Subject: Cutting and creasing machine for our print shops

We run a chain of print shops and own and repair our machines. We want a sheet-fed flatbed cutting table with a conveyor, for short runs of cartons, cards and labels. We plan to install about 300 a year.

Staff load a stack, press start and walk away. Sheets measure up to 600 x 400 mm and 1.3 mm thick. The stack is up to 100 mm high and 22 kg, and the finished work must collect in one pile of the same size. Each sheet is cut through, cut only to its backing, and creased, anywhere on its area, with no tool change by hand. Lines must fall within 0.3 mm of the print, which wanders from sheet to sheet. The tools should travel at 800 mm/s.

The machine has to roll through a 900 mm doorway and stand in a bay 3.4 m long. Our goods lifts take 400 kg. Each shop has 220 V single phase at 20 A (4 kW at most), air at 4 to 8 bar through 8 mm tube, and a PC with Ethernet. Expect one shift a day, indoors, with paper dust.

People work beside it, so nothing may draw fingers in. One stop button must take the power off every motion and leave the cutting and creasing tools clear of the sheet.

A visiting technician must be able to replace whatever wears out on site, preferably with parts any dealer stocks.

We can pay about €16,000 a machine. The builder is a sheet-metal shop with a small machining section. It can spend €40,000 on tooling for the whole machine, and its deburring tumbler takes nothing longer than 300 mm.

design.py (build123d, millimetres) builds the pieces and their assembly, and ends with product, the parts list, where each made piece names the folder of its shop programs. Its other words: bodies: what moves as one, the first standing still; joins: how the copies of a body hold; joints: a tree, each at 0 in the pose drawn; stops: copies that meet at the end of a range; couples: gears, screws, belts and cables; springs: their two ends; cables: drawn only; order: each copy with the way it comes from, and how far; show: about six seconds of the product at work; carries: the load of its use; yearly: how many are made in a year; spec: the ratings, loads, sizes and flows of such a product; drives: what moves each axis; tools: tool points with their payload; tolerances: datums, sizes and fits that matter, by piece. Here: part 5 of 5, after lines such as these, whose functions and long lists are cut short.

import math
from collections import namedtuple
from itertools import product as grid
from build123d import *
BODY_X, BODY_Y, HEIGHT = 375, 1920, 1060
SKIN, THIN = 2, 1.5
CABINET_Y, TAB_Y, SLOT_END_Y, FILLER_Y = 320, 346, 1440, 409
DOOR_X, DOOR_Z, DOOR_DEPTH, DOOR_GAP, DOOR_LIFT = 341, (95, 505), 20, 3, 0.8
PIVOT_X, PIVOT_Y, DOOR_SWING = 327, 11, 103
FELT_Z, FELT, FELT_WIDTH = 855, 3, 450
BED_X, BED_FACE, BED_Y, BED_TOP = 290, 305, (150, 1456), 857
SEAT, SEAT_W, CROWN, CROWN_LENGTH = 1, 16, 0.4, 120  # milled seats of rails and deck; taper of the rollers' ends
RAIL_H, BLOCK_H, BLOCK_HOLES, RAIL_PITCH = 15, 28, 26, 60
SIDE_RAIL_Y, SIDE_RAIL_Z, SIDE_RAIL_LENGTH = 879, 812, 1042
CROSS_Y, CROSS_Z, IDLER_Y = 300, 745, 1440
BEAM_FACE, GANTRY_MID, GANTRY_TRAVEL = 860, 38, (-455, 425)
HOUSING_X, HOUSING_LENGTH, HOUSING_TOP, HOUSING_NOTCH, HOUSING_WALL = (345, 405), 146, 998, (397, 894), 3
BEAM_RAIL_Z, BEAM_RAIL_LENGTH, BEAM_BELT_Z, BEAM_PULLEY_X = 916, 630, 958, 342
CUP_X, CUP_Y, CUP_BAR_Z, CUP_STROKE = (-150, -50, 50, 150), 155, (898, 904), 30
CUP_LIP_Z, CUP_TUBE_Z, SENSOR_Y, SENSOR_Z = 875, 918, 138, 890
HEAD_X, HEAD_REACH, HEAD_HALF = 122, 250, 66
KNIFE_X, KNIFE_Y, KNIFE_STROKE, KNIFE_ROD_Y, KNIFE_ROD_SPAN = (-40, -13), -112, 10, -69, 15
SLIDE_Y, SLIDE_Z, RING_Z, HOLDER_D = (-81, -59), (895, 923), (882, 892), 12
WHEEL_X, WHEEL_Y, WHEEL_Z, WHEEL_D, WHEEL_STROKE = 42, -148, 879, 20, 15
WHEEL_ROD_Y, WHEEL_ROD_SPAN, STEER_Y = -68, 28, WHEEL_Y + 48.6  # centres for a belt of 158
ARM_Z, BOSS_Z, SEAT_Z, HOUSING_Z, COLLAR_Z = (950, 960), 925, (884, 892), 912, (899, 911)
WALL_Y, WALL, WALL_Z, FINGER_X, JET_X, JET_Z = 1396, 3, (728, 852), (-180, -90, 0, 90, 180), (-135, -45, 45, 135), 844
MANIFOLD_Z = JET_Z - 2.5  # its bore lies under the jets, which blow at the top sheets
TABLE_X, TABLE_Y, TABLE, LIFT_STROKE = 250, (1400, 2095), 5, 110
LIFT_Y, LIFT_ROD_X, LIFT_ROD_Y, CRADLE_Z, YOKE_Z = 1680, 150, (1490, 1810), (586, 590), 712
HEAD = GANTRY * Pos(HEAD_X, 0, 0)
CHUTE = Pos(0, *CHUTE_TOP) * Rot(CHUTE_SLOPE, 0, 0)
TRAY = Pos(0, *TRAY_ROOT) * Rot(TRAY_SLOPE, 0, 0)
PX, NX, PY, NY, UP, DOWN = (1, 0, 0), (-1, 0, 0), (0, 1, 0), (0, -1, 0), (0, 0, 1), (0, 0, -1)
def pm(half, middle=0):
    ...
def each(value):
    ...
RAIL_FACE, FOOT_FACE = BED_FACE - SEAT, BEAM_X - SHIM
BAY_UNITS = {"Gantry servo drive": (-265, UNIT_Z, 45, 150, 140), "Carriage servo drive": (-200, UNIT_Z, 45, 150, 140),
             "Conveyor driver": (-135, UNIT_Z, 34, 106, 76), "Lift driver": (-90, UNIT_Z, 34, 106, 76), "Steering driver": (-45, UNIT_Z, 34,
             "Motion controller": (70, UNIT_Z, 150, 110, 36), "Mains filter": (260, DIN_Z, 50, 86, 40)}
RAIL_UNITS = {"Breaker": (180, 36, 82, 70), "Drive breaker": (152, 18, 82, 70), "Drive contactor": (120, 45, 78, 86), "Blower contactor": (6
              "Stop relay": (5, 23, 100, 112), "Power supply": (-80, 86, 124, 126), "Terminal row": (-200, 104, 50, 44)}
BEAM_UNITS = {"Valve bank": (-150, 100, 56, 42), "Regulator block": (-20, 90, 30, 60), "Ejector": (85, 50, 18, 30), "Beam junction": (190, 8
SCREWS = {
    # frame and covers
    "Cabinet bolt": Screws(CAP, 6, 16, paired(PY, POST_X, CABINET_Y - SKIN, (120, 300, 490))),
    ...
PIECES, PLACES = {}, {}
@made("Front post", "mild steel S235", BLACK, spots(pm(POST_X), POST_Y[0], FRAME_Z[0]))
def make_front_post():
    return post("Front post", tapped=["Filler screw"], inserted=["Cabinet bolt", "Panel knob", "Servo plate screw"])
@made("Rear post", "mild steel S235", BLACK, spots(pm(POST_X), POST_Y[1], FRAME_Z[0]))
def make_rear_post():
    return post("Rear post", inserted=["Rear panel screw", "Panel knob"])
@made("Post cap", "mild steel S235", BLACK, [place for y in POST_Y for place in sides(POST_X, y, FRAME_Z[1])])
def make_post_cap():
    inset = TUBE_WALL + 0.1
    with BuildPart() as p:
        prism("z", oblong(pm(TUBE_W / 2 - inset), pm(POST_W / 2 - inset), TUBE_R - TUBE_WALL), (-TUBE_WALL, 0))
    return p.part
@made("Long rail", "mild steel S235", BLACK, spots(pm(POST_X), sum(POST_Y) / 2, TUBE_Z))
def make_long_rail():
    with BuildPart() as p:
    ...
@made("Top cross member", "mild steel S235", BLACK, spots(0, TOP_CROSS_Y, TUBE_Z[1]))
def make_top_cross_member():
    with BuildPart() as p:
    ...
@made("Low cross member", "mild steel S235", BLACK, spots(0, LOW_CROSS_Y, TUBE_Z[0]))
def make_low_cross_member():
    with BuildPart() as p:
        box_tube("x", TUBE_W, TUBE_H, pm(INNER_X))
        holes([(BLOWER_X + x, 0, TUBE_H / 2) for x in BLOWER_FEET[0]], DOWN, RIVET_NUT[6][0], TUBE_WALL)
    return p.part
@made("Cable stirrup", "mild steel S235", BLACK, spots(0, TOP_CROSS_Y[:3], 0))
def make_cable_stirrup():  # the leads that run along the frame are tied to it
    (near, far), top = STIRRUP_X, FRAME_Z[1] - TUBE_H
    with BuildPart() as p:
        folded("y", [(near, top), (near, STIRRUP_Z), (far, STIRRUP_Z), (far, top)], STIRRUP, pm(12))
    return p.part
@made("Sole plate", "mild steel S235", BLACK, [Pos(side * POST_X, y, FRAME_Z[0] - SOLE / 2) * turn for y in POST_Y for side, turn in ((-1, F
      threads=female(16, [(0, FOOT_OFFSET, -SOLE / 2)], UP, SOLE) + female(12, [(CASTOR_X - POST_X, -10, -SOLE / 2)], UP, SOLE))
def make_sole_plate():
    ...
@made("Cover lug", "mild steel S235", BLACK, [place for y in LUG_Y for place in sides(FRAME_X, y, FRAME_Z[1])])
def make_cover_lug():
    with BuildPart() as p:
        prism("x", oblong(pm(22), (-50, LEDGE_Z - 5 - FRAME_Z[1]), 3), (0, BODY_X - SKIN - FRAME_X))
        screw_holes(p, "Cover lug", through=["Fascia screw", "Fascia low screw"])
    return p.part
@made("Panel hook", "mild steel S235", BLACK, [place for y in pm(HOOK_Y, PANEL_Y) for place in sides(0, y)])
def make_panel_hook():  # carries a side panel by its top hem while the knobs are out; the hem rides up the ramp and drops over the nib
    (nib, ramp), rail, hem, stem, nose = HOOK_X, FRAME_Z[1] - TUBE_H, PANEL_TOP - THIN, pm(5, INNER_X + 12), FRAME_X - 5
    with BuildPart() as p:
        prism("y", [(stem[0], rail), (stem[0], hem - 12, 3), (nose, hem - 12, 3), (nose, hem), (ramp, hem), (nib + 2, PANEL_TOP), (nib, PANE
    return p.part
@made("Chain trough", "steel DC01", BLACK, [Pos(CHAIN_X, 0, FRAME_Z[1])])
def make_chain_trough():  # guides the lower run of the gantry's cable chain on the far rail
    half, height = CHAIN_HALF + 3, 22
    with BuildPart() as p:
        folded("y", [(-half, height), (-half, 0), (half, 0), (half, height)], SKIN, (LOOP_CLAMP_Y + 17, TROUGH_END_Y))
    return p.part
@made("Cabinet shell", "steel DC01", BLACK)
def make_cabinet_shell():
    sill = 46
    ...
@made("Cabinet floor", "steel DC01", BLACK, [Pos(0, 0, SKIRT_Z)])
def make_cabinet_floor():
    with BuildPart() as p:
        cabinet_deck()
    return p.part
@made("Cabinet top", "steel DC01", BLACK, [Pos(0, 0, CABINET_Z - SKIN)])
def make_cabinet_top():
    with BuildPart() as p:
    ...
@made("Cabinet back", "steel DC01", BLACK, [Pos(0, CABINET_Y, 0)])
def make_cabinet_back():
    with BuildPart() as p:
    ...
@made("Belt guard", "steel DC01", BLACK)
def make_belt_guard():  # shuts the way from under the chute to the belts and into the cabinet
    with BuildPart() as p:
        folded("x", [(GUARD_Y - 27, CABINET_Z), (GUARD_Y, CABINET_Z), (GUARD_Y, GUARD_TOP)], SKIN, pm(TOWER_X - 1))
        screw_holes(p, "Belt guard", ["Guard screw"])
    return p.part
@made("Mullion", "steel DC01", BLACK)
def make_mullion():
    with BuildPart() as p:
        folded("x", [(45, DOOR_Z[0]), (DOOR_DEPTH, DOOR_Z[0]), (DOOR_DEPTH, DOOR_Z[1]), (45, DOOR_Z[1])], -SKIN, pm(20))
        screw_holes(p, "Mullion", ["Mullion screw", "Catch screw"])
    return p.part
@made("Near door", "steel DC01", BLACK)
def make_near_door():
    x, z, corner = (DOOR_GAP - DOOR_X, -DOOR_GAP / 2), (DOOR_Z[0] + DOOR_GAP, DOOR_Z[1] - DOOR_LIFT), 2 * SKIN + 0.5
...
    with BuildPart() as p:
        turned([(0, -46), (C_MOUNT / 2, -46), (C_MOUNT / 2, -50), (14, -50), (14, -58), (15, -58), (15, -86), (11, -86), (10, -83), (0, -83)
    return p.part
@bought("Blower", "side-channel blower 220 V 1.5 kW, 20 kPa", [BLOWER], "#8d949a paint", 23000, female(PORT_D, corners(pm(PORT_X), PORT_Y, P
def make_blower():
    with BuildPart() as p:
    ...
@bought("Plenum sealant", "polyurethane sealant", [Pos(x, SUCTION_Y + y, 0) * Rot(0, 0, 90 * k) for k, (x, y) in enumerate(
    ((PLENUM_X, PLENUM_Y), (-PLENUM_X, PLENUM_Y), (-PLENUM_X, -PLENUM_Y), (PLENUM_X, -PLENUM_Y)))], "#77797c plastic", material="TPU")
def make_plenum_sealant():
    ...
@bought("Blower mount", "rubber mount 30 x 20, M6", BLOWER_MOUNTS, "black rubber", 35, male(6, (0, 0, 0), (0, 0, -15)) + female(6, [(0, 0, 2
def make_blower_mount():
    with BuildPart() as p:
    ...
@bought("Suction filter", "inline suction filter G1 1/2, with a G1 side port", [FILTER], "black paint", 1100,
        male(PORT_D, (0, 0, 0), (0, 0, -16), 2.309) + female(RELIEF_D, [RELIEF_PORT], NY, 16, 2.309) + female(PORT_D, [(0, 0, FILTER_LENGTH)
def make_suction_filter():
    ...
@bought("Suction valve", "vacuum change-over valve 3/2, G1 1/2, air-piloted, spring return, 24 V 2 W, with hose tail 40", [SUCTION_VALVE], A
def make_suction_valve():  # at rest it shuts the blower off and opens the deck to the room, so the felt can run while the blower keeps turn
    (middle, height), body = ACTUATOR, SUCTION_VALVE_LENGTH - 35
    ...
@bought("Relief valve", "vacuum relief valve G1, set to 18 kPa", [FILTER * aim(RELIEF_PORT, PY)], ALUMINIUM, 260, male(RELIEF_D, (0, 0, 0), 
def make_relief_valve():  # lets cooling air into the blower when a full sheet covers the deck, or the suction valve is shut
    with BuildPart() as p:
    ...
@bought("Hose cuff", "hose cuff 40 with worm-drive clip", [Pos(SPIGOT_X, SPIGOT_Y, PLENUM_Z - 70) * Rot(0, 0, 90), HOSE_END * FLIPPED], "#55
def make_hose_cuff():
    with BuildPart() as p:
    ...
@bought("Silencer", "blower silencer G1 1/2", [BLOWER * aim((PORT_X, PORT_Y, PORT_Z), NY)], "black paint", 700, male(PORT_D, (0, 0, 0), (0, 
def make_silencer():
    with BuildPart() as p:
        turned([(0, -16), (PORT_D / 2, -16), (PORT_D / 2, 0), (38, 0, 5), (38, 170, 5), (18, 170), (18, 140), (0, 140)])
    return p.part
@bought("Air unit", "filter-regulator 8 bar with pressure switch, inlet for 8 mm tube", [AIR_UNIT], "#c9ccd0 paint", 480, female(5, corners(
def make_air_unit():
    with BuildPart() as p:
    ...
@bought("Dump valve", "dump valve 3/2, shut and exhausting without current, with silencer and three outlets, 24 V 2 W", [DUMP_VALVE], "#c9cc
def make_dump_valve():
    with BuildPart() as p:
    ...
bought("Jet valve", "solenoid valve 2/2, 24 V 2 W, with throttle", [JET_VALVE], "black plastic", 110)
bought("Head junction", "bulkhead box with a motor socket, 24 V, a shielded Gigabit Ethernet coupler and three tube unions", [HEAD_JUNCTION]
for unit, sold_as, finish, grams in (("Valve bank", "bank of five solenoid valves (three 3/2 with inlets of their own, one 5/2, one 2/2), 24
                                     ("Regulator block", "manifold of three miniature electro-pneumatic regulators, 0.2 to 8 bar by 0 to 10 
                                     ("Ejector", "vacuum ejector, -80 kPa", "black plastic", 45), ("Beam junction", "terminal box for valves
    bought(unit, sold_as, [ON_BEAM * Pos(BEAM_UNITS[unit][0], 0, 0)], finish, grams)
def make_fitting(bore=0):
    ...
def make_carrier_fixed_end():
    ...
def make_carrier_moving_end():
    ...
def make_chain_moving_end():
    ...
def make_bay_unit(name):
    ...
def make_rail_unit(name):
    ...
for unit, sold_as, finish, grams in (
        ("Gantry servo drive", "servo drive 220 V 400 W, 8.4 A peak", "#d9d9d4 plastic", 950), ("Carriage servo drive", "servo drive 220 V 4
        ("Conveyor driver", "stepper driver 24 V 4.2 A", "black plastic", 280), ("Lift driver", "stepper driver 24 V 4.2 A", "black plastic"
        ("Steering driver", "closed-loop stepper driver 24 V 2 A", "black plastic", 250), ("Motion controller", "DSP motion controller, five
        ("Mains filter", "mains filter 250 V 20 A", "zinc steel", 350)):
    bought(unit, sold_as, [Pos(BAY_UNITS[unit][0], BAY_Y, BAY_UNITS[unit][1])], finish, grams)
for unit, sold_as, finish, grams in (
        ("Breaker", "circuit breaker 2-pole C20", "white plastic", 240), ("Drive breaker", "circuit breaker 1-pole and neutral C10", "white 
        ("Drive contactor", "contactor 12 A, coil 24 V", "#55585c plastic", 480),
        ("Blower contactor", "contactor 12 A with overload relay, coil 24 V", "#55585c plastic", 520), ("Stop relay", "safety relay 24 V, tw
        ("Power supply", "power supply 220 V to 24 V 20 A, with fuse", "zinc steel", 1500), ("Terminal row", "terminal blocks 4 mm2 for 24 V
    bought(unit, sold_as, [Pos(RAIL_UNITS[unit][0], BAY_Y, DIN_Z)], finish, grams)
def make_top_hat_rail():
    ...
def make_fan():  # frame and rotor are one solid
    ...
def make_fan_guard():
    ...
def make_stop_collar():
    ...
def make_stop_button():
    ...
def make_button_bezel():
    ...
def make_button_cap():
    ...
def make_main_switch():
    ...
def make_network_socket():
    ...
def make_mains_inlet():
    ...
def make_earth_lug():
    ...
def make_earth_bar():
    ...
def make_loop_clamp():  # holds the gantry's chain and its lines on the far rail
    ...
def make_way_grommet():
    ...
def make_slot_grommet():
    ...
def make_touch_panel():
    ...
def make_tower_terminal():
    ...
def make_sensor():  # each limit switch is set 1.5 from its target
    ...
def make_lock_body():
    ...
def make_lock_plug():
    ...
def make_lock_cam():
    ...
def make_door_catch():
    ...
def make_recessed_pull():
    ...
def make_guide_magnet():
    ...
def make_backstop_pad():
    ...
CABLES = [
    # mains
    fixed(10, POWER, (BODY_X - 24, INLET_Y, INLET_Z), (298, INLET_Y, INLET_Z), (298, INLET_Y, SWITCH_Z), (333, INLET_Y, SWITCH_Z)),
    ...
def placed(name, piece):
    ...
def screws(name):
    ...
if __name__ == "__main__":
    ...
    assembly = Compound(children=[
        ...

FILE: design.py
        *placed("Manifold plug", make_fitting()),  # Manifold plug
        *placed("Manifold fitting", make_fitting(6)),  # Manifold fitting
        *placed("Carrier fixed end", make_carrier_fixed_end()),  # Carrier fixed end
        *placed("Carrier moving end", make_carrier_moving_end()),  # Carrier moving end
        *placed("Chain moving end", make_chain_moving_end()),  # Chain moving end
        *placed("Gantry servo drive", make_bay_unit("Gantry servo drive")),  # Gantry servo drive
        *placed("Carriage servo drive", make_bay_unit("Carriage servo drive")),  # Carriage servo drive
        *placed("Conveyor driver", make_bay_unit("Conveyor driver")),  # Conveyor driver
        *placed("Lift driver", make_bay_unit("Lift driver")),  # Lift driver
        *placed("Steering driver", make_bay_unit("Steering driver")),  # Steering driver
        *placed("Motion controller", make_bay_unit("Motion controller")),  # Motion controller
        *placed("Mains filter", make_bay_unit("Mains filter")),  # Mains filter
        *placed("Breaker", make_rail_unit("Breaker")),  # Breaker
        *placed("Drive breaker", make_rail_unit("Drive breaker")),  # Drive breaker
        *placed("Drive contactor", make_rail_unit("Drive contactor")),  # Drive contactor
        *placed("Blower contactor", make_rail_unit("Blower contactor")),  # Blower contactor
        *placed("Stop relay", make_rail_unit("Stop relay")),  # Stop relay
        *placed("Power supply", make_rail_unit("Power supply")),  # Power supply
        *placed("Terminal row", make_rail_unit("Terminal row")),  # Terminal row
        *placed("Top-hat rail", make_top_hat_rail()),  # Top-hat rail
        *placed("Fan", make_fan()),  # Fan
        *placed("Fan guard", make_fan_guard()),  # Fan guard
        *placed("Stop collar", make_stop_collar()),  # Stop collar
        *placed("Stop button", make_stop_button()),  # Stop button
        *placed("Start bezel", make_button_bezel()),  # Start bezel
        *placed("Halt bezel", make_button_bezel()),  # Halt bezel
        *placed("Start button", make_button_cap()),  # Start button
        *placed("Halt button", make_button_cap()),  # Halt button
        *placed("Main switch", make_main_switch()),  # Main switch
        *placed("Network socket", make_network_socket()),  # Network socket
        *placed("Mains inlet", make_mains_inlet()),  # Mains inlet
        *placed("Earth lug", make_earth_lug()),  # Earth lug
        *placed("Earth bar", make_earth_bar()),  # Earth bar
        *placed("Loop clamp", make_loop_clamp()),  # Loop clamp
        *placed("Way grommet", make_way_grommet()),  # Way grommet
        *placed("Slot grommet", make_slot_grommet()),  # Slot grommet
        *placed("Touch panel", make_touch_panel()),  # Touch panel
        *placed("Tower terminal", make_tower_terminal()),  # Tower terminal
        *placed("Stack sensor", make_sensor()),  # Stack sensor
        *placed("Limit switch", make_sensor()),  # Limit switch
        *placed("Lock body", make_lock_body()),  # Lock body
        *placed("Lock plug", make_lock_plug()),  # Lock plug
        *placed("Lock cam", make_lock_cam()),  # Lock cam
        *placed("Door catch", make_door_catch()),  # Door catch
        *placed("Recessed pull", make_recessed_pull()),  # Recessed pull
        *placed("Guide magnet", make_guide_magnet()),  # Guide magnet
        *placed("Backstop pad", make_backstop_pad()),  # Backstop pad
        *screws("Cabinet bolt"),  # Cabinet bolt
        *screws("Rear panel screw"),  # Rear panel screw
        *screws("Filler screw"),  # Filler screw
        *screws("Panel knob"),  # Panel knob
        *screws("Fascia screw"),  # Fascia screw
        *screws("Fascia low screw"),  # Fascia low screw
        *screws("Feeder cover screw"),  # Feeder cover screw
        *screws("Tower tab screw"),  # Tower tab screw
        *screws("Tower top screw"),  # Tower top screw
        *screws("Guard screw"),  # Guard screw
        *screws("Tower foot screw"),  # Tower foot screw
        *screws("Touch panel screw"),  # Touch panel screw
        *screws("Tower terminal screw"),  # Tower terminal screw
        *screws("Rail cover screw"),  # Rail cover screw
        *screws("Fan screw"),  # Fan screw
        *screws("Mullion screw"),  # Mullion screw
        *screws("Catch screw"),  # Catch screw
        *screws("Cam screw"),  # Cam screw
        *screws("Top pivot"),  # Top pivot
        *screws("Bottom pivot"),  # Bottom pivot
        *screws("Bay plate screw"),  # Bay plate screw
        *screws("Bay unit screw"),  # Bay unit screw
        *screws("Earth screw"),  # Earth screw
        *screws("Top-hat screw"),  # Top-hat screw
        *screws("Board screw"),  # Board screw
        *screws("Loop clamp screw"),  # Loop clamp screw
        *screws("Blower screw"),  # Blower screw
        *screws("Air unit screw"),  # Air unit screw
        *screws("Dump valve screw"),  # Dump valve screw
        *screws("Jet valve screw"),  # Jet valve screw
        *screws("Bed bolt"),  # Bed bolt
        *screws("Deck screw"),  # Deck screw
        *screws("Plenum screw"),  # Plenum screw
        *screws("Flange unit screw"),  # Flange unit screw
        *screws("Insert set screw"),  # Insert set screw
        *screws("Gearbox screw"),  # Gearbox screw
        *screws("Take-up screw"),  # Take-up screw
        *screws("Jack screw"),  # Jack screw
        *screws("Side rail screw"),  # Side rail screw
        *screws("Side buffer screw"),  # Side buffer screw
        *screws("Side idler screw"),  # Side idler screw
        *screws("Side tug screw"),  # Side tug screw
        *screws("Nip guard screw"),  # Nip guard screw
        *screws("Servo plate screw"),  # Servo plate screw
        *screws("Gantry servo screw"),  # Gantry servo screw
        *screws("Side pulley set screw"),  # Side pulley set screw
        *screws("Servo set screw"),  # Servo set screw
        *screws("Foot screw"),  # Foot screw
        *screws("Side clamp screw"),  # Side clamp screw
        *screws("End plate screw"),  # End plate screw
        *screws("Beam screw"),  # Beam screw
        *screws("Cap screw"),  # Cap screw
        *screws("Housing screw"),  # Housing screw
        *screws("Housing front screw"),  # Housing front screw
        *screws("Beam rail screw"),  # Beam rail screw
        *screws("Beam buffer screw"),  # Beam buffer screw
        *screws("Beam idler screw"),  # Beam idler screw
        *screws("Beam tug screw"),  # Beam tug screw
        *screws("Carriage servo screw"),  # Carriage servo screw
        *screws("Beam unit screw"),  # Beam unit screw
        *screws("Carrier tray screw"),  # Carrier tray screw
        *screws("Cable post screw"),  # Cable post screw
        *screws("Chain end screw"),  # Chain end screw
        *screws("Fixed end screw"),  # Fixed end screw
        *screws("Cup cylinder screw"),  # Cup cylinder screw
        *screws("Cup bar screw"),  # Cup bar screw
        *screws("Carriage screw"),  # Carriage screw
        *screws("Head clamp screw"),  # Head clamp screw
        *screws("Head plate screw"),  # Head plate screw
        *screws("Shelf screw"),  # Shelf screw
        *screws("Rod block screw"),  # Rod block screw
        *screws("Rod bar screw"),  # Rod bar screw
        *screws("Rod set screw"),  # Rod set screw
        *screws("Knife clamp screw"),  # Knife clamp screw
        *screws("Spring seat screw"),  # Spring seat screw
        *screws("Spindle housing screw"),  # Spindle housing screw
        *screws("Steering motor screw"),  # Steering motor screw
        *screws("Steering set screw"),  # Steering set screw
        *screws("Fork set screw"),  # Fork set screw
        *screws("Wheel cylinder screw"),  # Wheel cylinder screw
        *screws("Camera screw"),  # Camera screw
        *screws("Head junction screw"),  # Head junction screw
        *screws("Moving end screw"),  # Moving end screw
        *screws("Head cover screw"),  # Head cover screw
        *screws("Cradle screw"),  # Cradle screw
        *screws("Lift bush screw"),  # Lift bush screw
        *screws("Lift motor screw"),  # Lift motor screw
        *screws("Lift nut screw"),  # Lift nut screw
        *screws("Lift rod screw"),  # Lift rod screw
        *screws("Apron screw"),  # Apron screw
        *screws("Feeder wall screw"),  # Feeder wall screw
        *screws("Manifold screw"),  # Manifold screw
        *screws("Finger screw"),  # Finger screw
        *screws("Chute bolt"),  # Chute bolt
        *screws("Chute screw"),  # Chute screw
        *screws("Chute front screw"),  # Chute front screw
        *screws("Tray screw"),  # Tray screw
    ])


# ---------------------------------------------------------------- how it moves and goes together

def every(*names):
    return [f"{name}-{k + 1}" for name in names for k in range(len(PLACES[name]))]


def place_of(copy):
    name, _, number = copy.rpartition("-")
    return PLACES[name][int(number) - 1]


def pick(*names, side=0, where=None):
    """Copies of these pieces, or the single copies named; side -1 or 1 keeps the near or far ones."""
    found = [copy for name in names for copy in (every(name) if name in PLACES else [name])]
    return [copy for copy in found if side * place_of(copy).position.X >= 0 and (not where or where(place_of(copy).position))]


def axis_of(place, way=UP):
    return [round(c, 4) + 0 for c in Plane(place).from_local_coords(Vector(way)) - place.position]


def put(way, travel, *names, **which):
    """One step: these copies come from way."""
    return [{"put": pick(*names, **which), "from": list(way), "travel": travel}]


def along(travel, *names, way=UP, **which):
    """Copies that come along their own axis: one step for each direction."""
    ways = {}
    for copy in pick(*names, **which):
        ways.setdefault(tuple(axis_of(place_of(copy), way)), []).append(copy)
    return [step for direction, copies in ways.items() for step in put(direction, travel, *copies)]


def unit(travel, *names, way=UP, **which):
    """Bought units of several parts, one unit a step."""
    return [step for parts in zip(*(pick(name, **which) for name in names)) for step in put(axis_of(place_of(parts[0]), way), travel, *parts)]


def drive(*names, room=14, **which):
    """Screws, which start that far clear of their holes."""
    return [step for name in names for step in along(SCREWS[name if name in SCREWS else name.rpartition("-")[0]].length + room, name, **which)]


def rail_screws(name, blocks, axis, shift):
    """Those that the blocks cover go in last, with the blocks run aside."""
    def covered(point):
        return any(abs((point - place.position).dot(Vector(axis))) < 36 for place in PLACES[blocks])
    return [*drive(name, where=lambda point: not covered(point)),
            *({**step, "aside": {copy: [shift * c for c in axis] for copy in pick(blocks)}} for step in drive(name, where=covered))]


def led(path, *names, **which):
    """One step of several straight moves, told from the place outward."""
    return [{"put": pick(*names, **which), "path": [list(move) for move in path]}]


def wound(*names, how="wound"):
    return [{"put": [copy], "in_place": how} for copy in pick(*names)]

def aside(name, way, travel, *steps):
    """A group that is built on the bench, and then put in."""
    return [{"group": name, "steps": [step for run in steps for step in run]}, {"put": ["@" + name], "from": list(way), "travel": travel}]


def first(copy):
    return [{"put": pick(copy)}]


def joined(how, a, b):
    """Joins copies in pairs; a single copy is joined to each of the others."""
    a, b = (pick(*each(names)) for names in (a, b))
    return [[p, q, how] for p, q in zip(a * len(b) if len(a) == 1 else a, b * len(a) if len(b) == 1 else b)]


def hinge(name, on, copy, **more):
    place = place_of(copy)
    return {"name": name, "type": "hinge", "on": on, "moves": name, "at": list(place.position), "axis": axis_of(place), **more}


def slide(name, on, at, axis, travel, **more):
    return {"name": name, "type": "slide", "on": on, "moves": name, "at": list(at.position), "axis": list(axis), "range": list(travel), **more}


SIDES = ((-1, "near", 1), (1, "far", 2))
CHUTE_UP, TRAY_UP = axis_of(CHUTE), axis_of(TRAY)

BODIES = {
    "frame": ["Front post-1"],
    "gantry": pick("Side block", "Gantry foot", "Foot screw", "Belt clamp-1", "Belt clamp-2", "Side clamp screw", "Foot dowel", "Foot shim", "End plate", "End plate screw", "Beam", "Beam screw",
                   "Beam cap", "Cap screw", "Near end housing", "Far end housing", "Housing screw", "Housing front screw", "Housing standoff", "Beam rail", "Beam rail screw",
                   "Buffer-5", "Buffer-6", "Beam buffer screw", "Beam idler stud", "Beam idler screw", "Carriage servo", "Carriage servo screw", "Beam belt", *BEAM_UNITS,
                   "Beam unit screw", "Carrier tray", "Carrier tray screw", "Carrier fixed end", "Fixed end screw", "Cable post", "Cable post screw", "Cup cylinder",
                   "Cup cylinder screw", "Chain moving end", "Chain end screw", "Belt tug-3", "Beam tug screw", "Clinch nut-7", "Clinch nut-8", "Limit switch-3", "Limit switch-4", "Switch nut-3", "Switch nut-4"),
    "carriage": pick("Beam block", "Carriage", "Carriage screw", "Belt clamp-3", "Head clamp screw", "Head dowel", "Head plate", "Head plate screw", "Head shelf", "Shelf screw",
                     "Rod block", "Rod block screw", "Rod bar", "Rod bar screw", "Rod set screw", "Knife rod", "Knife cylinder", "Spring seat", "Spring seat screw", "Wheel rod",
                     "Wheel spring", "Wheel cylinder", "Wheel cylinder screw", "Camera", "Lens", "Camera screw", "Head junction", "Head junction screw", "Carrier moving end",
                     "Moving end screw", "Head cover", "Head lid", "Head cover screw"),
    **{f"{word} knife": pick(*(f"{name}-{k}" for name in ("Knife slide", "Knife piston", "Thumbscrew", "Blade holder", "Depth knob")), f"{word.title()} knife clamp",
                             f"Knife clamp screw-{2 * k - 1}", f"Knife clamp screw-{2 * k}", *pick("Knife bushing")[4 * k - 4:4 * k]) for _, word, k in SIDES},
    **{f"{word} blade": [f"Blade-{k}"] for _, word, k in SIDES},
    "wheel lift": pick("Wheel arm", "Wheel bushing", "Wheel piston", "Spindle housing", "Spindle housing screw", "Spindle bearing outer", "Steering motor", "Steering motor screw", "Steering belt"),
    "steering": pick("Spindle", "Spindle bearing inner", "Spindle spacer", "Spindle pulley", "Steering set screw-2", "Wheel fork", "Fork set screw", "Wheel axle", "Axle nut"),
    "steering rotor": pick("Steering motor shaft", "Stepper pulley", "Steering set screw-1"),
    "creasing wheel": pick("Creasing wheel"),
    "cups": pick("Cup piston", "Cup bar", "Cup bar screw", "Suction cup", "Cup elbow", "Cup tee", "Stack sensor", "Switch nut-7"),
    "carriage rotor": pick("Carriage servo shaft", "Servo pulley-2", "Servo set screw-2"),
    "carriage idler": pick("Beam idler"),
    "cross shaft": pick("Cross shaft", "Cross bearing inner", "Side pulley", "Big pulley", "Pulley key", "Side pulley set screw"),
    "gantry rotor": pick("Gantry servo shaft", "Servo pulley-1", "Servo set screw-1"),
    **{f"{word} idler": [f"Side idler-{k}"] for _, word, k in SIDES},
    "conveyor": pick("Drive shaft", "Drive hub", "Roller tube-1", "Drive key", "Flange insert", "Insert set screw", "Conveyor output"),
    "tail roller": pick("Roller tube-2", "Idler hub", "Roller bearing outer"),
    "stack lift": pick("Lift table", "Lift yoke", "Lift dog", "Lift apron", "Apron screw", "Lift rod", "Lift rod screw", "Lift nut", "Lift nut screw", "Stack guide", "Stack stop", "Guide magnet-11", "Guide magnet-12", "Guide magnet-13"),
    "lift screw": pick("Lift screw"),
    "near door": pick("Near door", "Keep pin", "Earth stud-1", "Earth lug-2", "Earth nut-4"),
    "far door": pick("Far door", "Lock body", "Lock nut", "Earth stud-2", "Earth lug-3", "Earth nut-5"),
    "lock": pick("Lock plug", "Lock cam", "Cam screw"),
}

PICK_LEVEL = CUP_LIP_Z - CUP_STROKE - FELT_Z  # the top sheet is held this far from the felt's level, at the upper edge of the air jets
JOINTS = [
    slide("gantry", "frame", Pos(0, BEAM_FACE + GANTRY_MID, SIDE_RAIL_Z), PY, GANTRY_TRAVEL),
    slide("carriage", "gantry", HEAD * Pos(0, -RAIL_H, BEAM_RAIL_Z), PX, pm(HEAD_REACH, -HEAD_X)),
    *(slide(f"{word} knife", "carriage", HEAD * Pos(KNIFE_X[k - 1], KNIFE_ROD_Y, sum(SLIDE_Z) / 2), UP, (-KNIFE_STROKE, 0)) for _, word, k in SIDES),
    *(hinge(f"{word} blade", f"{word} knife", f"Blade-{k}") for _, word, k in SIDES),
    slide("wheel lift", "carriage", HEAD * Pos(WHEEL_X, WHEEL_ROD_Y, ARM_Z[0]), UP, (-WHEEL_STROKE, 0)),
    hinge("steering", "wheel lift", "Spindle bearing inner-1"),
    hinge("steering rotor", "wheel lift", "Steering motor shaft-1"),
    hinge("creasing wheel", "steering", "Creasing wheel-1"),
    # The cups have their whole stroke over the stack; over the felt the cylinder stalls on the sheet.
    slide("cups", "gantry", CUP_CYLINDER_AT[0], UP, (-CUP_STROKE, 0), after={"gantry": GANTRY_TRAVEL[1], "stack lift": PICK_LEVEL}),
    hinge("carriage rotor", "gantry", "Carriage servo shaft-1"),
    hinge("carriage idler", "gantry", "Beam idler-1"),
    hinge("cross shaft", "frame", "Cross shaft-1"),
    hinge("gantry rotor", "frame", "Gantry servo shaft-1"),
    *(hinge(f"{word} idler", "frame", f"Side idler-{k}") for _, word, k in SIDES),
    hinge("conveyor", "frame", "Roller tube-1"),
    hinge("tail roller", "frame", "Roller tube-2"),
    slide("stack lift", "frame", Pos(0, LIFT_Y, YOKE_Z), UP, (-LIFT_STROKE, 0)),
    hinge("lift screw", "frame", "Lift screw-1"),
    hinge("lock", "far door", "Lock plug-1"),  # its stops, half a turn apart, are inside it and left off
    hinge("far door", "frame", "Door washer-2", range=[0, DOOR_SWING], after={"lock": 180}),
    hinge("near door", "frame", "Door washer-1", range=[-DOOR_SWING, 0], after={"lock": 180, "far door": DOOR_SWING}),
]

SIDE_TURN, BEAM_TURN = 360 / (24 * 5), 360 / (20 * 5)  # degrees of pulley for each mm of belt
COUPLES = [
    {"follows": "cross shaft", "drive": "gantry", "ratio": -SIDE_TURN, "between": ["Side pulley-1", "Belt clamp-1"], "belt": "Side belt-1"},
    {"follows": "gantry rotor", "drive": "cross shaft", "between": ["Servo pulley-1", "Big pulley-1"], "belt": "Reduction belt-1"},
    *({"follows": f"{word} idler", "drive": "cross shaft", "between": [f"Side idler-{k}", f"Side pulley-{k}"], "belt": f"Side belt-{k}"} for _, word, k in SIDES),
    {"follows": "carriage rotor", "drive": "carriage", "ratio": BEAM_TURN, "between": ["Servo pulley-2", "Belt clamp-3"], "belt": "Beam belt-1"},
    {"follows": "carriage idler", "drive": "carriage rotor", "between": ["Beam idler-1", "Servo pulley-2"], "belt": "Beam belt-1"},
    {"follows": "steering rotor", "drive": "steering", "between": ["Stepper pulley-1", "Spindle pulley-1"], "belt": "Steering belt-1"},
    {"follows": "tail roller", "drive": "conveyor", "between": ["Roller tube-2", "Roller tube-1"], "belt": "Felt belt-1"},
    {"follows": "lift screw", "drive": "stack lift", "ratio": -180, "between": ["Lift screw-1", "Lift nut-1"], "unit": True},
]

# Forces at the joints: servos through their pulleys; cylinders at 4 and 8 bar, less their springs
DRIVES = [
    {"joint": "gantry", "by": ["Gantry servo-1", "Gantry servo shaft-1"], "rated": 190, "peak": 560, "speed": 800, "brake": False},
    {"joint": "carriage", "by": ["Carriage servo-1", "Carriage servo shaft-1"], "rated": 76, "peak": 228, "speed": 800, "brake": False},
    *({"joint": f"{word} knife", "by": [f"Knife cylinder-{k}", f"Knife piston-{k}"], "rated": 25, "peak": 55, "speed": 120, "brake": False} for _, word, k in SIDES),
    {"joint": "wheel lift", "by": ["Wheel cylinder-1", "Wheel piston-1"], "rated": 48, "peak": 125, "speed": 120, "brake": False},
    {"joint": "steering", "by": ["Steering motor-1", "Steering motor shaft-1"], "rated": 0.4, "peak": 0.53, "speed": 1080, "brake": False},
    {"joint": "cups", "by": ["Cup cylinder-1", "Cup piston-1"], "rated": 120, "peak": 240, "speed": 80, "brake": False},
    {"joint": "stack lift", "by": ["Lift motor-1", "Lift screw-1"], "rated": 600, "peak": 900, "speed": 10, "brake": False},
    {"joint": "conveyor", "by": ["Conveyor gearmotor-1", "Conveyor output-1"], "rated": 10, "peak": 14, "speed": 290, "brake": False},
]

POSTS = tuple(pick("Front post", "Rear post"))
JOINS = [
    # frame, MIG welded
    *joined("weld", "Sole plate", POSTS), *joined("weld", "Post cap", POSTS), *joined("weld", "Cable stirrup", tuple(pick("Top cross member")[:3])),
    *(join for k in range(4) for join in joined("weld", f"Long rail-{k + 1}", POSTS[k // 2::2])),
    *(join for name, rails in (("Low cross member", (1, 3)), ("Top cross member", (2, 4))) for k, holders in enumerate(
        ("Front post", *[[f"Long rail-{r}" for r in rails]] * 2, "Rear post")) for join in joined("weld", f"{name}-{k + 1}", holders)),
    *joined("weld", "Cover lug", ("Front post", *("Long rail-2", "Long rail-4") * 3, "Rear post")),
    *joined("weld", "Panel hook", ("Long rail-2", "Long rail-4") * 2), *joined("weld", "Chain trough", "Long rail-4"),
    *joined("crimp", "Rivet nut M5", (*sorted(POSTS[2:] * 3), *sorted(POSTS[::2] * 2), *sorted(POSTS[1::2] * 2))),
    *joined("crimp", "Rivet nut M6", (*sorted(POSTS[:2] * 3), *POSTS[:1] * 4, *sorted(pick("Top cross member")[2:] * 2), *pick("Low cross member")[1:3] * 2)),
    *joined("weld", "Weld nut", (*("Cabinet shell",) * 6, *("Cabinet top",) * 2, *("Near tower shell",) * 2, *("Far tower shell",) * 2)),
    *joined("press", "Clinch nut", (*("Near chute cheek",) * 2, *("Far chute cheek",) * 2, "Near chute cheek", "Far chute cheek", *("Carrier tray",) * 2)),
    *joined("weld", "Earth stud", ("Near door", "Far door", "Front post-2", "Far fascia")), *joined("press", "Keep pin", "Near door"),
    # sheet metal, TIG welded and dressed
    *joined("weld", "Cabinet shell", ("Cabinet floor", "Cabinet top", "Cabinet back")),
    *(join for _, word, k in SIDES for join in joined("weld", f"{word.title()} tower shell", (f"Tower outer side-{k}", f"Tower inner side-{k}"))),
    *joined("weld", "Chute nut", ("Tower inner side-1", "Tower inner side-2") * 2),
    *joined("weld", "Tool pocket", "Far tower shell"), *joined("weld", "Hose spigot", "Plenum"), *joined("weld", "Head lid", "Head cover"), *joined("weld", ("Lift yoke", "Lift dog"), "Lift table"),
    *joined("weld", ("Chute guide base", "Tray guide base"), ("Near chute guide", "Far chute guide", "Near tray guide", "Far tray guide")),
    # air
    *joined("glue", ("Plenum sealant", "Plenum rib"), "Plenum"), *joined("clamp", "Hose cuff", ("Hose spigot", "Suction valve")), *joined("press", ("Cup elbow", "Cup tee"), "Suction cup"),
    # rollers and bearings
    *joined("weld", "Drive hub", "Drive shaft"), *joined("weld", "Drive hub", "Roller tube-1"), *joined("weld", "Idler hub", "Roller tube-2"),
    *joined("press", "Roller bearing outer", "Idler hub"),
    *joined("glue", "Cross bearing outer-1", "Near bed side"), *joined("press", "Cross bearing inner", "Cross shaft"),
    *joined("press", "Spindle bearing outer", "Spindle housing"),
    *joined("glue", "Wheel bushing", "Wheel arm"), *joined("press", "Wheel rod", "Spring seat"),
    *joined("glue", "Knife bushing", tuple(sorted(pick("Knife slide") * 4))), *joined("press", "Knife rod", "Rod bar"),
    # m6 dowels in reamed H7 holes: both are drawn at 4
    *joined("press", "Foot dowel", ("Gantry foot-1", "Gantry foot-2") * 2), *joined("press", "Head dowel", "Carriage"),
    *joined("clamp", ("Near knife clamp", "Far knife clamp"), "Blade holder"), *joined("snap", tuple(RAIL_UNITS), "Top-hat rail"),
    *joined("snap", "Recessed pull", "Side panel"), *joined("glue", "Name panel", "Feeder cover"),
    *joined("glue", "Slot grommet", "Cabinet back"), *joined("glue", "Way grommet", "Cabinet top"),
    *joined("glue", "Guide magnet", (*sorted(pick("Chute guide base") * 2), *sorted(pick("Tray guide base") * 3), "Stack guide", "Stack stop")), *joined("glue", "Backstop pad", "Backstop"),
    *joined("magnet", "Guide magnet", ("Chute",) * 4 + ("Tray",) * 6 + ("Lift table",) * 3), *joined("magnet", "Backstop pad", "Tray"),
]


def tower(side, word, k, *fittings):
    out = (side, 0, 0)
    return [*aside(f"{word} tower", UP, 340, first(f"{word.title()} tower shell"), along(10, *pick("Weld nut")[8:], side=side), put((-side, 0, 0), 10, f"Tower inner side-{k}"), along(10, "Chute nut", side=side),
                    put(out, 10, f"Tower outer side-{k}"), *fittings),
            *drive("Tower foot screw", room=50, side=side), *drive("Tower tab screw", "Tower top screw", side=side)]


def door(word, k, *fittings):
    """With its foot held out, it is lifted onto its top pivot and swung in; then the washer is slid under it."""
    steps = [first(f"{word.title()} door"), *(along(15, copy) for copy in (f"Earth stud-{k}", f"Earth lug-{k + 1}", f"Earth nut-{k + 3}")), *fittings]
    tilt = {"at": [0, PIVOT_Y, DOOR_Z[1] - DOOR_LIFT - SKIN / 2], "axis": list(PX), "angle": -3.4}
    return [aside(f"{word} door", NY, 0, *steps)[0], {"put": [f"@{word} door"], "turn": tilt, "path": [[0, 0, -7.5], [0, -40, 0]]},
            *put(NY, 30, f"Door washer-{k}"), *drive(f"Bottom pivot-{k}", room=40)]


def past_doors(*steps):
    return [{**step, "aside": {copy: [-20, -150, 0] for copy in BODIES["near door"]}} if "put" in step else step for step in steps]


def side_panel(side, word, k):
    """It is pushed in over the nibs of its hooks, and hangs there."""
    steps = (first(f"Side panel-{k}"), put((side, 0, 0), 30, f"Recessed pull-{k}"))
    return [aside(f"{word} panel", UP, 0, *steps)[0], {"put": [f"@{word} panel"], "path": [[0, 0, THIN + 0.2], [30 * side, 0, 0]]}]


def guide(base, wall, up, magnets):
    return aside(wall.lower(), up, 30, first(base), put(up, 10, wall), put(up, 10, *(f"Guide magnet-{m}" for m in magnets)))


BED_ORDER = [
    *first("Near bed side"), *unit(20, "Flange housing", "Flange insert", side=-1), *drive("Flange unit screw", side=-1),
    *put(PX, 30, "Take-up block-1"), *drive("Take-up screw", side=-1), *along(30, "Limit switch-1", "Limit switch-2"), *along(30, "Switch nut-1", "Switch nut-2"),
    *aside("deck", PX, 40, first("Deck"), put(DOWN, 10, "Plenum gasket"), put(DOWN, 10, "Gasket spacer"),
           aside("plenum", DOWN, 50, first("Plenum"), put(DOWN, 10, "Hose spigot"), put(UP, 50, "Plenum rib"), wound("Plenum sealant", how="poured"), put(DOWN, 40, "Hose cuff-1")), drive("Plenum screw")),
    *drive("Deck screw", side=-1),
    *aside("drive roller", PX, 50, first("Roller tube-1"), along(20, "Drive hub"), put(PX, 620, "Drive shaft"), put(UP, 10, "Drive key")),
    *aside("tail roller", PX, 50, first("Roller tube-2"), along(20, "Idler hub"), put(PX, 560, "Idler axle"), unit(90, "Roller bearing outer", "Roller bearing inner"),
           along(70, "Axle sleeve")),
    *aside("far bed side", PX, 120, first("Far bed side"), unit(20, "Flange housing", "Flange insert", side=1), drive("Flange unit screw", side=1),
           put(PX, 20, "Conveyor gearmotor", "Conveyor output"), drive("Gearbox screw"), put(NX, 30, "Take-up block-2"), drive("Take-up screw", side=1)),
    *drive("Deck screw", side=1), *wound("Felt belt", how="threaded"), *drive("Insert set screw", "Jack screw"),
    *aside("feeder wall", UP, 140, first("Feeder wall"), aside("manifold", NY, 40, first("Air manifold"), along(20, "Manifold plug", "Manifold fitting")), drive("Manifold screw"),
           along(30, "Limit switch-6"), along(30, "Switch nut-6")),
    *drive("Feeder wall screw"), *put(UP, 20, "Separator finger"), *drive("Finger screw"),
    *put(PX, 700, "Cross shaft"), *unit(70, "Cross bearing outer", "Cross bearing inner"),
    *along(30, "Nip guard"), *drive("Nip guard screw"), *put(UP, 10, "Pulley key-2", "Pulley key-3"), *along(60, "Side pulley"), *put(UP, 10, "Pulley key-1"), *along(40, "Big pulley"), *drive("Side pulley set screw"),
    *unit(20, "Side idler stud", "Side idler"), *put(PY, 50, "Belt tug-1", "Belt tug-2"), *drive("Side idler screw"),
    *(step for side, _, k in SIDES for step in put((side, 0, 0), 30, f"Side rail-{k}", *pick("Side block", side=side))), *rail_screws("Side rail screw", "Side block", PY, -250),
    *along(30, *pick("Buffer")[:4]), *drive("Side buffer screw"), *wound("Side belt"), *drive("Side tug screw"),
]

ORDER = [
    # frame
    *first("Front post-1"), *put(PY, 20, "Long rail-1", "Long rail-2"), *put(PY, 20, "Rear post-1"), *put(PX, 20, "Low cross member", "Top cross member"),
    *aside("far frame side", PX, 20, first("Front post-2"), put(PY, 20, "Long rail-3", "Long rail-4"), put(PY, 20, "Rear post-2")),
    *put(DOWN, 20, "Sole plate", "Cable stirrup"), *along(50, "Panel hook", way=PX), *put(UP, 20, "Post cap", "Chain trough"), *along(20, "Cover lug", way=PX), *along(15, "Earth stud-3"),
    *along(25, "Rivet nut M5", "Rivet nut M6", "Earth lug-4"), *along(20, "Earth nut-6"), *put(DOWN, 30, "Castor"),
    *(step for k in range(1, 5) for step in aside(f"foot {k}", DOWN, 50, first(f"Levelling foot-{k}"), put(UP, 60, f"Foot nut-{k}"))),
    *put(UP, 20, "Blower mount"), *put(NX, 600, "Blower"), *drive("Blower screw"), *along(30, "Suction filter", "Silencer"), *along(30, "Relief valve", "Suction valve"), *put(NY, 40, "Hose cuff-2"),
    *put(NX, 50, "Loop clamp"), *drive("Loop clamp screw"),
    # stack lift
    *put(UP, 120, "Lift cradle"), *drive("Cradle screw"), *put(UP, 120, "Lift bush", "Jet valve", "Lift buffer"), *drive("Lift bush screw", "Jet valve screw"),
    *along(30, "Limit switch-5"), *along(30, "Switch nut-5"), *put(DOWN, 170, "Lift motor", "Lift screw", "Lift nut"), *drive("Lift motor screw"),
    *aside("table", UP, 390, first("Lift table"), put(DOWN, 20, "Lift yoke", "Lift dog"), put(DOWN, 20, "Lift rod"), drive("Lift rod screw")), *drive("Lift nut screw", room=150),
    # bed
    *aside("bed", UP, 200, BED_ORDER), *drive("Bed bolt", room=75),
    # gantry drive
    *aside("gantry servo", PX, 40, first("Servo plate"), put(PX, 40, "Gantry servo", "Gantry servo shaft"), drive("Gantry servo screw"), put(NX, 40, "Servo pulley-1"), drive("Servo set screw-1")),
    *along(160, "Slot washer"), *drive("Servo plate screw", room=140), *wound("Reduction belt"),
    *(step for side, word, k in SIDES for step in aside(f"{word} foot", (side, 0, 0), 60, first(f"Gantry foot-{k}"), put(DOWN, 10, f"Belt clamp-{k}"),
                                                        drive("Side clamp screw", side=side), along(20, "Foot dowel", side=side))),
    *drive("Foot screw"), *put(UP, 40, "Rail cover"), *drive("Rail cover screw"),
    # beam
    *along(20, "Foot shim", way=PX), *put(NX, 30, "End plate-1"), *put(PX, 30, "End plate-2"), *drive("End plate screw"),
    *aside("beam", UP, 120, first("Beam"), put(NY, 30, "Beam rail", "Beam block"), rail_screws("Beam rail screw", "Beam block", PX, -260),
           along(30, "Buffer-5", "Buffer-6", "Housing standoff"), drive("Beam buffer screw"),
           put(PY, 100, "Carriage servo", "Carriage servo shaft"), drive("Carriage servo screw"), along(40, "Servo pulley-2"), drive("Servo set screw-2"),
           unit(30, "Beam idler stud", "Beam idler"), along(20, "Belt tug-3"), drive("Beam idler screw"), along(30, "Limit switch-3", "Limit switch-4"), along(30, "Switch nut-3", "Switch nut-4"),
           put(UP, 70, *BEAM_UNITS), drive("Beam unit screw", room=60), put(PY, 20, "Carrier tray"), drive("Carrier tray screw"),
           along(10, "Clinch nut-7", "Clinch nut-8"), put(UP, 30, "Carrier fixed end"), drive("Fixed end screw"),
           aside("cups", PY, 30, first("Cup bar"), put(DOWN, 30, "Suction cup"), put(UP, 20, "Cup elbow", "Cup tee"), put(UP, 30, "Stack sensor"), put(UP, 20, "Switch nut-7"),
                 put(UP, 20, "Cup cylinder", "Cup piston"), drive("Cup bar screw")), drive("Cup cylinder screw")),
    *drive("Beam screw"), *aside("cable post", PY, 30, first("Cable post"), put(UP, 30, "Chain moving end"), drive("Chain end screw")), *drive("Cable post screw"),
    # head
    *put(NY, 40, "Carriage"), *drive("Carriage screw"), *along(20, "Head dowel"), *wound("Beam belt"), *led([(0, 0, 7), (-100, 0, 0)], "Belt clamp-3"), *drive("Head clamp screw", "Beam tug screw"),
    *put(UP, 50, "Beam cap"), *drive("Cap screw"), *put(NY, 20, "Head plate"), *drive("Head plate screw"),
    *aside("knives", NY, 20, first("Rod bar"), put(UP, 20, "Knife rod"),
           *(aside(f"{word} slide", UP, 60, first(f"Knife slide-{k}"), *(put(UP, 30, *pick("Knife bushing")[4 * k - 4 + upper:4 * k:2]) for upper in (0, 1))) for _, word, k in SIDES),
           put(UP, 20, "Rod block"), drive("Rod set screw"), unit(40, "Knife cylinder", "Knife piston")),
    *drive("Rod block screw", "Rod bar screw"), *put(NY, 20, "Near knife clamp", "Far knife clamp"), *drive("Knife clamp screw"),
    *unit(40, "Blade holder", "Depth knob", "Blade"), *along(20, "Thumbscrew"),
    *put(NY, 20, "Spring seat"), *drive("Spring seat screw"), *put(UP, 20, "Wheel rod"), *put(UP, 120, "Wheel spring"),
    *aside("wheel arm", UP, 140, first("Wheel arm"), put(UP, 40, "Wheel bushing"),
           aside("spindle", DOWN, 40, first("Spindle housing"), put(DOWN, 10, "Spindle bearing outer-1", "Spindle bearing inner-1"), put(UP, 10, "Spindle bearing outer-2", "Spindle bearing inner-2"),
                 put(DOWN, 80, "Spindle"), aside("fork", DOWN, 20, first("Wheel fork"), put(DOWN, 30, "Creasing wheel"), along(40, "Wheel axle"), along(20, "Axle nut")), drive("Fork set screw")),
           drive("Spindle housing screw"), put(DOWN, 40, "Steering motor", "Steering motor shaft"), drive("Steering motor screw"), put(UP, 30, "Spindle spacer"),
           put(UP, 30, "Spindle pulley", "Stepper pulley"), drive("Steering set screw"), wound("Steering belt")),
    *put(UP, 20, "Head shelf"), *drive("Shelf screw"), *put(UP, 60, "Wheel cylinder", "Wheel piston"), *drive("Wheel cylinder screw"),
    *put(DOWN, 30, "Camera", "Lens"), *put(UP, 30, "Head junction", "Carrier moving end"), *drive("Camera screw", "Head junction screw", "Moving end screw"),
    *aside("head cover", UP, 200, first("Head cover"), put(UP, 20, "Head lid")), *drive("Head cover screw"),
    *put(NX, 70, "Near end housing"), *put(PX, 70, "Far end housing"), *drive("Housing screw", "Housing front screw"),
    # cabinet
    *aside("cabinet", NY, 40, first("Cabinet shell"), along(40, *pick("Weld nut")[:6]), put(DOWN, 10, "Cabinet floor"),
           aside("cabinet top", UP, 10, first("Cabinet top"), along(10, "Weld nut-7", "Weld nut-8")), put(PY, 10, "Cabinet back"), along(20, "Bay standoff"), along(20, "Bay nut"),
           put(PY, 10, "Slot grommet"), put(UP, 10, "Way grommet"), put(NY, CABINET_Y + 10, "Earth bar"), drive("Earth screw-2", "Earth screw-3", room=CABINET_Y), along(20, "Earth nut-2", "Earth nut-3"),
           put(PX, 60, "Fan"), put(NX, 20, "Fan guard"), drive("Fan screw"), along(60, "Mains inlet", "Main switch", "Network socket"), along(50, "Inlet nut", *pick("Button nut")[3:]),
           drive("Top pivot", room=40)),
    *(step for side in pm(1) for step in led([(0, -20, 0), (-30 * side, 0, 0)], "Cabinet bolt", side=side)),
    # covers
    *put(NX, 20, "Filler strip-1"), *put(PX, 20, "Filler strip-2"), *drive("Filler screw"),
    *tower(*SIDES[0], put(UP, 30, "Touch panel"), led([(0, 0, -26), (0, 340, 0)], "Touch panel screw"),
           along(60, "Stop collar", "Stop button"), along(60, "Start bezel", "Start button"), along(60, "Halt bezel", "Halt button"), along(50, *pick("Button nut")[:3]),
           put(PY, 20, "Tower terminal"), drive("Tower terminal screw")),
    *tower(*SIDES[1], put(DOWN, 20, "Tool pocket")),
    *aside("electrics", NY, 320, first("Bay plate"), put(NY, 20, *BAY_UNITS, "Top-hat rail", "Board standoff"), drive("Bay unit screw", "Top-hat screw"),
           along(10, "Earth lug-1"), drive("Earth screw-1"), along(20, "Earth nut-1"), put(NY, 20, *RAIL_UNITS), put(NY, 20, "Interface board"), drive("Board screw")),
    *drive("Bay plate screw"),
    *put(NY, 200, "Belt guard"), *drive("Guard screw"),
    *door("near", 1, along(20, "Keep pin", way=DOWN)),
    *door("far", 2, along(40, "Lock body", "Lock plug"), put(PY, 30, "Lock nut"), put(PY, 10, "Lock cam"), drive("Cam screw")),
    *past_doors(*aside("mullion", NX, 80, first("Mullion"), put(NY, 10, "Door catch"), drive("Catch screw")),
                *led([(0, 0, 20), (-80, 0, 0)], "Mullion screw-1"), *led([(0, 0, -20), (-80, 0, 0)], "Mullion screw-2")),
    *put(NX, 40, "Near fascia"), *aside("far fascia", PX, 40, first("Far fascia"), *(along(15, copy) for copy in ("Earth stud-4", "Earth lug-5", "Earth nut-7"))),
    *drive("Fascia screw", "Fascia low screw"),
    *(step for side, word, k in SIDES for step in aside(f"{word} feeder cover", UP, 260, first(f"Feeder cover-{k}"), put((side, 0, 0), 10, f"Name panel-{k}"))), *drive("Feeder cover screw"),
    *aside("rear panel", PY, 200, first("Rear panel"), put(NY, 20, "Air unit", "Dump valve"), drive("Air unit screw", "Dump valve screw")), *drive("Rear panel screw"),
    *put(PY, 180, "Lift apron"), *drive("Apron screw"), *side_panel(*SIDES[0]), *side_panel(*SIDES[1]), *drive("Panel knob"),
    # delivery and guides
    *along(20, "Chute spacer", way=DOWN),
    *(step for side, word, _ in SIDES for step in aside(f"{word} cheek", NY, 400, first(f"{word.title()} chute cheek"), along(10, *pick("Clinch nut")[:6], side=side))), *drive("Chute bolt", room=55),
    *put(NY, 300, "Tray"), *drive("Tray screw"), *along(20, "Tray nut"), *put(UP, 120, "Chute"), *drive("Chute screw", "Chute front screw"),
    *guide("Chute guide base-1", "Near chute guide", CHUTE_UP, (1, 2)), *guide("Chute guide base-2", "Far chute guide", CHUTE_UP, (3, 4)),
    *guide("Tray guide base-1", "Near tray guide", TRAY_UP, (5, 6, 7)), *guide("Tray guide base-2", "Far tray guide", TRAY_UP, (8, 9, 10)),
    *aside("backstop", TRAY_UP, 30, first("Backstop"), along(10, "Backstop pad", way=DOWN)),
    *put(UP, 20, "Stack guide", "Stack stop"), *put(UP, 20, *pick("Guide magnet")[10:]),
]

# A side rail's tapped holes are made in one set-up with its seat and the cross shaft's bore, and are gauged from these.
# The rails are ordered with their holes in a zone of 0.3, so the two zones together take no more than a screw's room of 0.5.
TAPPED_ZONE = 0.2
TOLERANCES = {f"{word.title()} bed side": {
    "datums": [[side * RAIL_FACE, SIDE_RAIL_Y, SIDE_RAIL_Z], [side * (BED_FACE - 5), CROSS_Y, CROSS_Z], [side * (RAIL_FACE + SEAT / 2), SIDE_RAIL_Y, SIDE_RAIL_Z - RAIL_H / 2]],
    "features": [{"at": [side * (RAIL_FACE - 3), place_of(screw).position.Y, SIDE_RAIL_Z], "d": 4, "position": TAPPED_ZONE} for screw in pick("Side rail screw", side=side)],
} for side, word, _ in SIDES}

product = {
    "name": "Sheet-fed flatbed cutter with conveyor",
    "yearly": 300,

    "pieces": PIECES,
    "bodies": BODIES,
    "joins": JOINS,
    "joints": JOINTS,
    "couples": COUPLES,
    "drives": DRIVES,
    "tolerances": TOLERANCES,
    "stops": [{"joint": "near door", "at": 0, "between": ["Near door-1", "Mullion-1"]}, {"joint": "far door", "at": 0, "between": ["Far door-1", "Mullion-1"]},
              {"joint": "stack lift", "at": -LIFT_STROKE, "between": ["Lift yoke-1", "Lift buffer-1"]}],
    "springs": [{"copy": f"Wheel spring-{k + 1}", "from": ["carriage", list(place.position)], "to": ["wheel lift", list((place * Pos(0, 0, BOSS_Z - SEAT_Z[1])).position)]}
                for k, place in enumerate(PLACES["Wheel spring"])],
    "tools": [{"on": "Blade holder-1", "at": list((HOLDERS[0] * Pos(0, 0, TIP)).position), "payload_kg": 0.1},
              {"on": "Cup bar-1", "at": [0, BEAM_FACE + CUP_Y, CUP_LIP_Z], "payload_kg": 0.3},
              {"on": "Lift table-1", "at": [0, TABLE_Y[0] + 300, FELT_Z], "payload_kg": 22}],
    "carries": [{"on": ["Lift table-1"], "newtons": 220}, {"on": ["Tray-1"], "newtons": 220}],
    #   A cable of several cores, which carries a circuit out and back, is drawn as one line
    #   220 V 20 A, 2.5 mm2: inlet > main switch > breaker C20 > filter > blower contactor with overload relay (blower, 1.5 kW, 9 A), 24 V supply with its fuse (2.5 A),
    #     and drive breaker C10 > 1.5 mm2 > drive contactor > gantry drive and carriage drive (each 3 A in, 8.4 A peak out).
    #   Earth: inlet > earth bar on the cabinet > bay plate, frame, each door and the far fascia; the blower and servos have an earth core in their cables.
    #   24 V 20 A, always on: supply > fused terminal row > controller, the interface board's inputs, sensors, regulators and camera (0.9 A), stop relay, fan and tower (touch panel, buttons).
    #   24 V, cut by the stop: terminal row > drive contactor's third pole > conveyor (4 A), lift (2.8 A) and steering (1.3 A) drivers,
    #     and the interface board's outputs (0.7 A): five valves on the beam, jet valve, suction valve, blower contactor's coil, and, unswitched, the dump valve.
    #   Stop button (two channels) > tower terminal > stop relay, which drops both contactors. That cuts the five motors, the blower and every valve, and the dump valve
    #     exhausts the air: springs lift the knives and the wheel, and the cup bar hangs free. The green button's second contact resets the relay.
    #   Each servo has a motor and an encoder cable to its drive; each stepper has one to its driver, the steering motor's with its encoder. No motor has a brake.
    #   The interface board passes to the controller the six limit switches (two each for gantry, carriage and lift table), the pressure switch,
    #     the green and red buttons (tower terminal) and the stop relay's signal contact.
    #   The controller commands the five drives and the board's outputs, talks to the touch panel (serial) and to the PC (first network socket),
    #     and through one cable to the beam junction sets the three regulators (0 to 10 V) and reads the stack sensor.
    #   The camera has a shielded Gigabit cable of its own from the second network socket to the head; the PC finds the marks.
    #     Its 24 V (0.13 A, with the ring light): interface board's 2 A fuse > beam junction > a two-core lead through the carrier > head junction > the camera's cable.
    #   Air, 4 to 8 bar: filter-regulator > dump valve > for each tool a regulator, a valve and a tube through the carrier to its cylinder;
    #     > 5/2 valve > both ports of the cup cylinder; > 2/2 valve > ejector > cups; > jet valve > manifold > four jets; and > the suction valve's pilot.
    #   Suction, 18 kPa: felt > deck > plenum > hose > suction valve > filter with relief valve > blower > silencer. The valve vents the deck while a sheet is fed or the felt runs.
    "cables": CABLES,
    "order": ORDER,
    "show": [
        {"move": {"stack lift": -60, "gantry": GANTRY_TRAVEL[1]}, "seconds": 0.9},
        {"move": {"stack lift": PICK_LEVEL, "cups": -CUP_STROKE}, "seconds": 0.7},
        {"move": {"cups": 0}, "seconds": 0.3},
        {"move": {"gantry": -300, "conveyor": 720}, "seconds": 1.1},
        {"move": {"wheel lift": -WHEEL_STROKE, "steering": 90, "carriage": 20}, "seconds": 0.3},
        {"move": {"carriage": -280, "creasing wheel": 1440}, "seconds": 0.7},
        {"move": {"wheel lift": 0, "steering": 0, "carriage": -240, "near knife": -KNIFE_STROKE}, "seconds": 0.3},
        {"move": {"gantry": 250}, "seconds": 0.8},
        {"move": {"near knife": 0, "far knife": -KNIFE_STROKE, "far blade": 90}, "seconds": 0.2},
        {"move": {"carriage": 80}, "seconds": 0.6},
        {"move": {"far knife": 0, "gantry": 0, "carriage": 0, "conveyor": 1440}, "seconds": 0.9},
    ],
    "spec": {"grams": 340000, "size": [2 * HOUSING_X[1], None, HEIGHT], "volts": 220, "watts": 4000,
             "flows": [{"of": "air", "bar": 2, "in": [MANIFOLD_HALF + 4, WALL_Y - WALL + MANIFOLD_AXIS, MANIFOLD_Z], "out": [JET_X[1], WALL_Y - 1, JET_Z], "bore": 1.4}]},
}
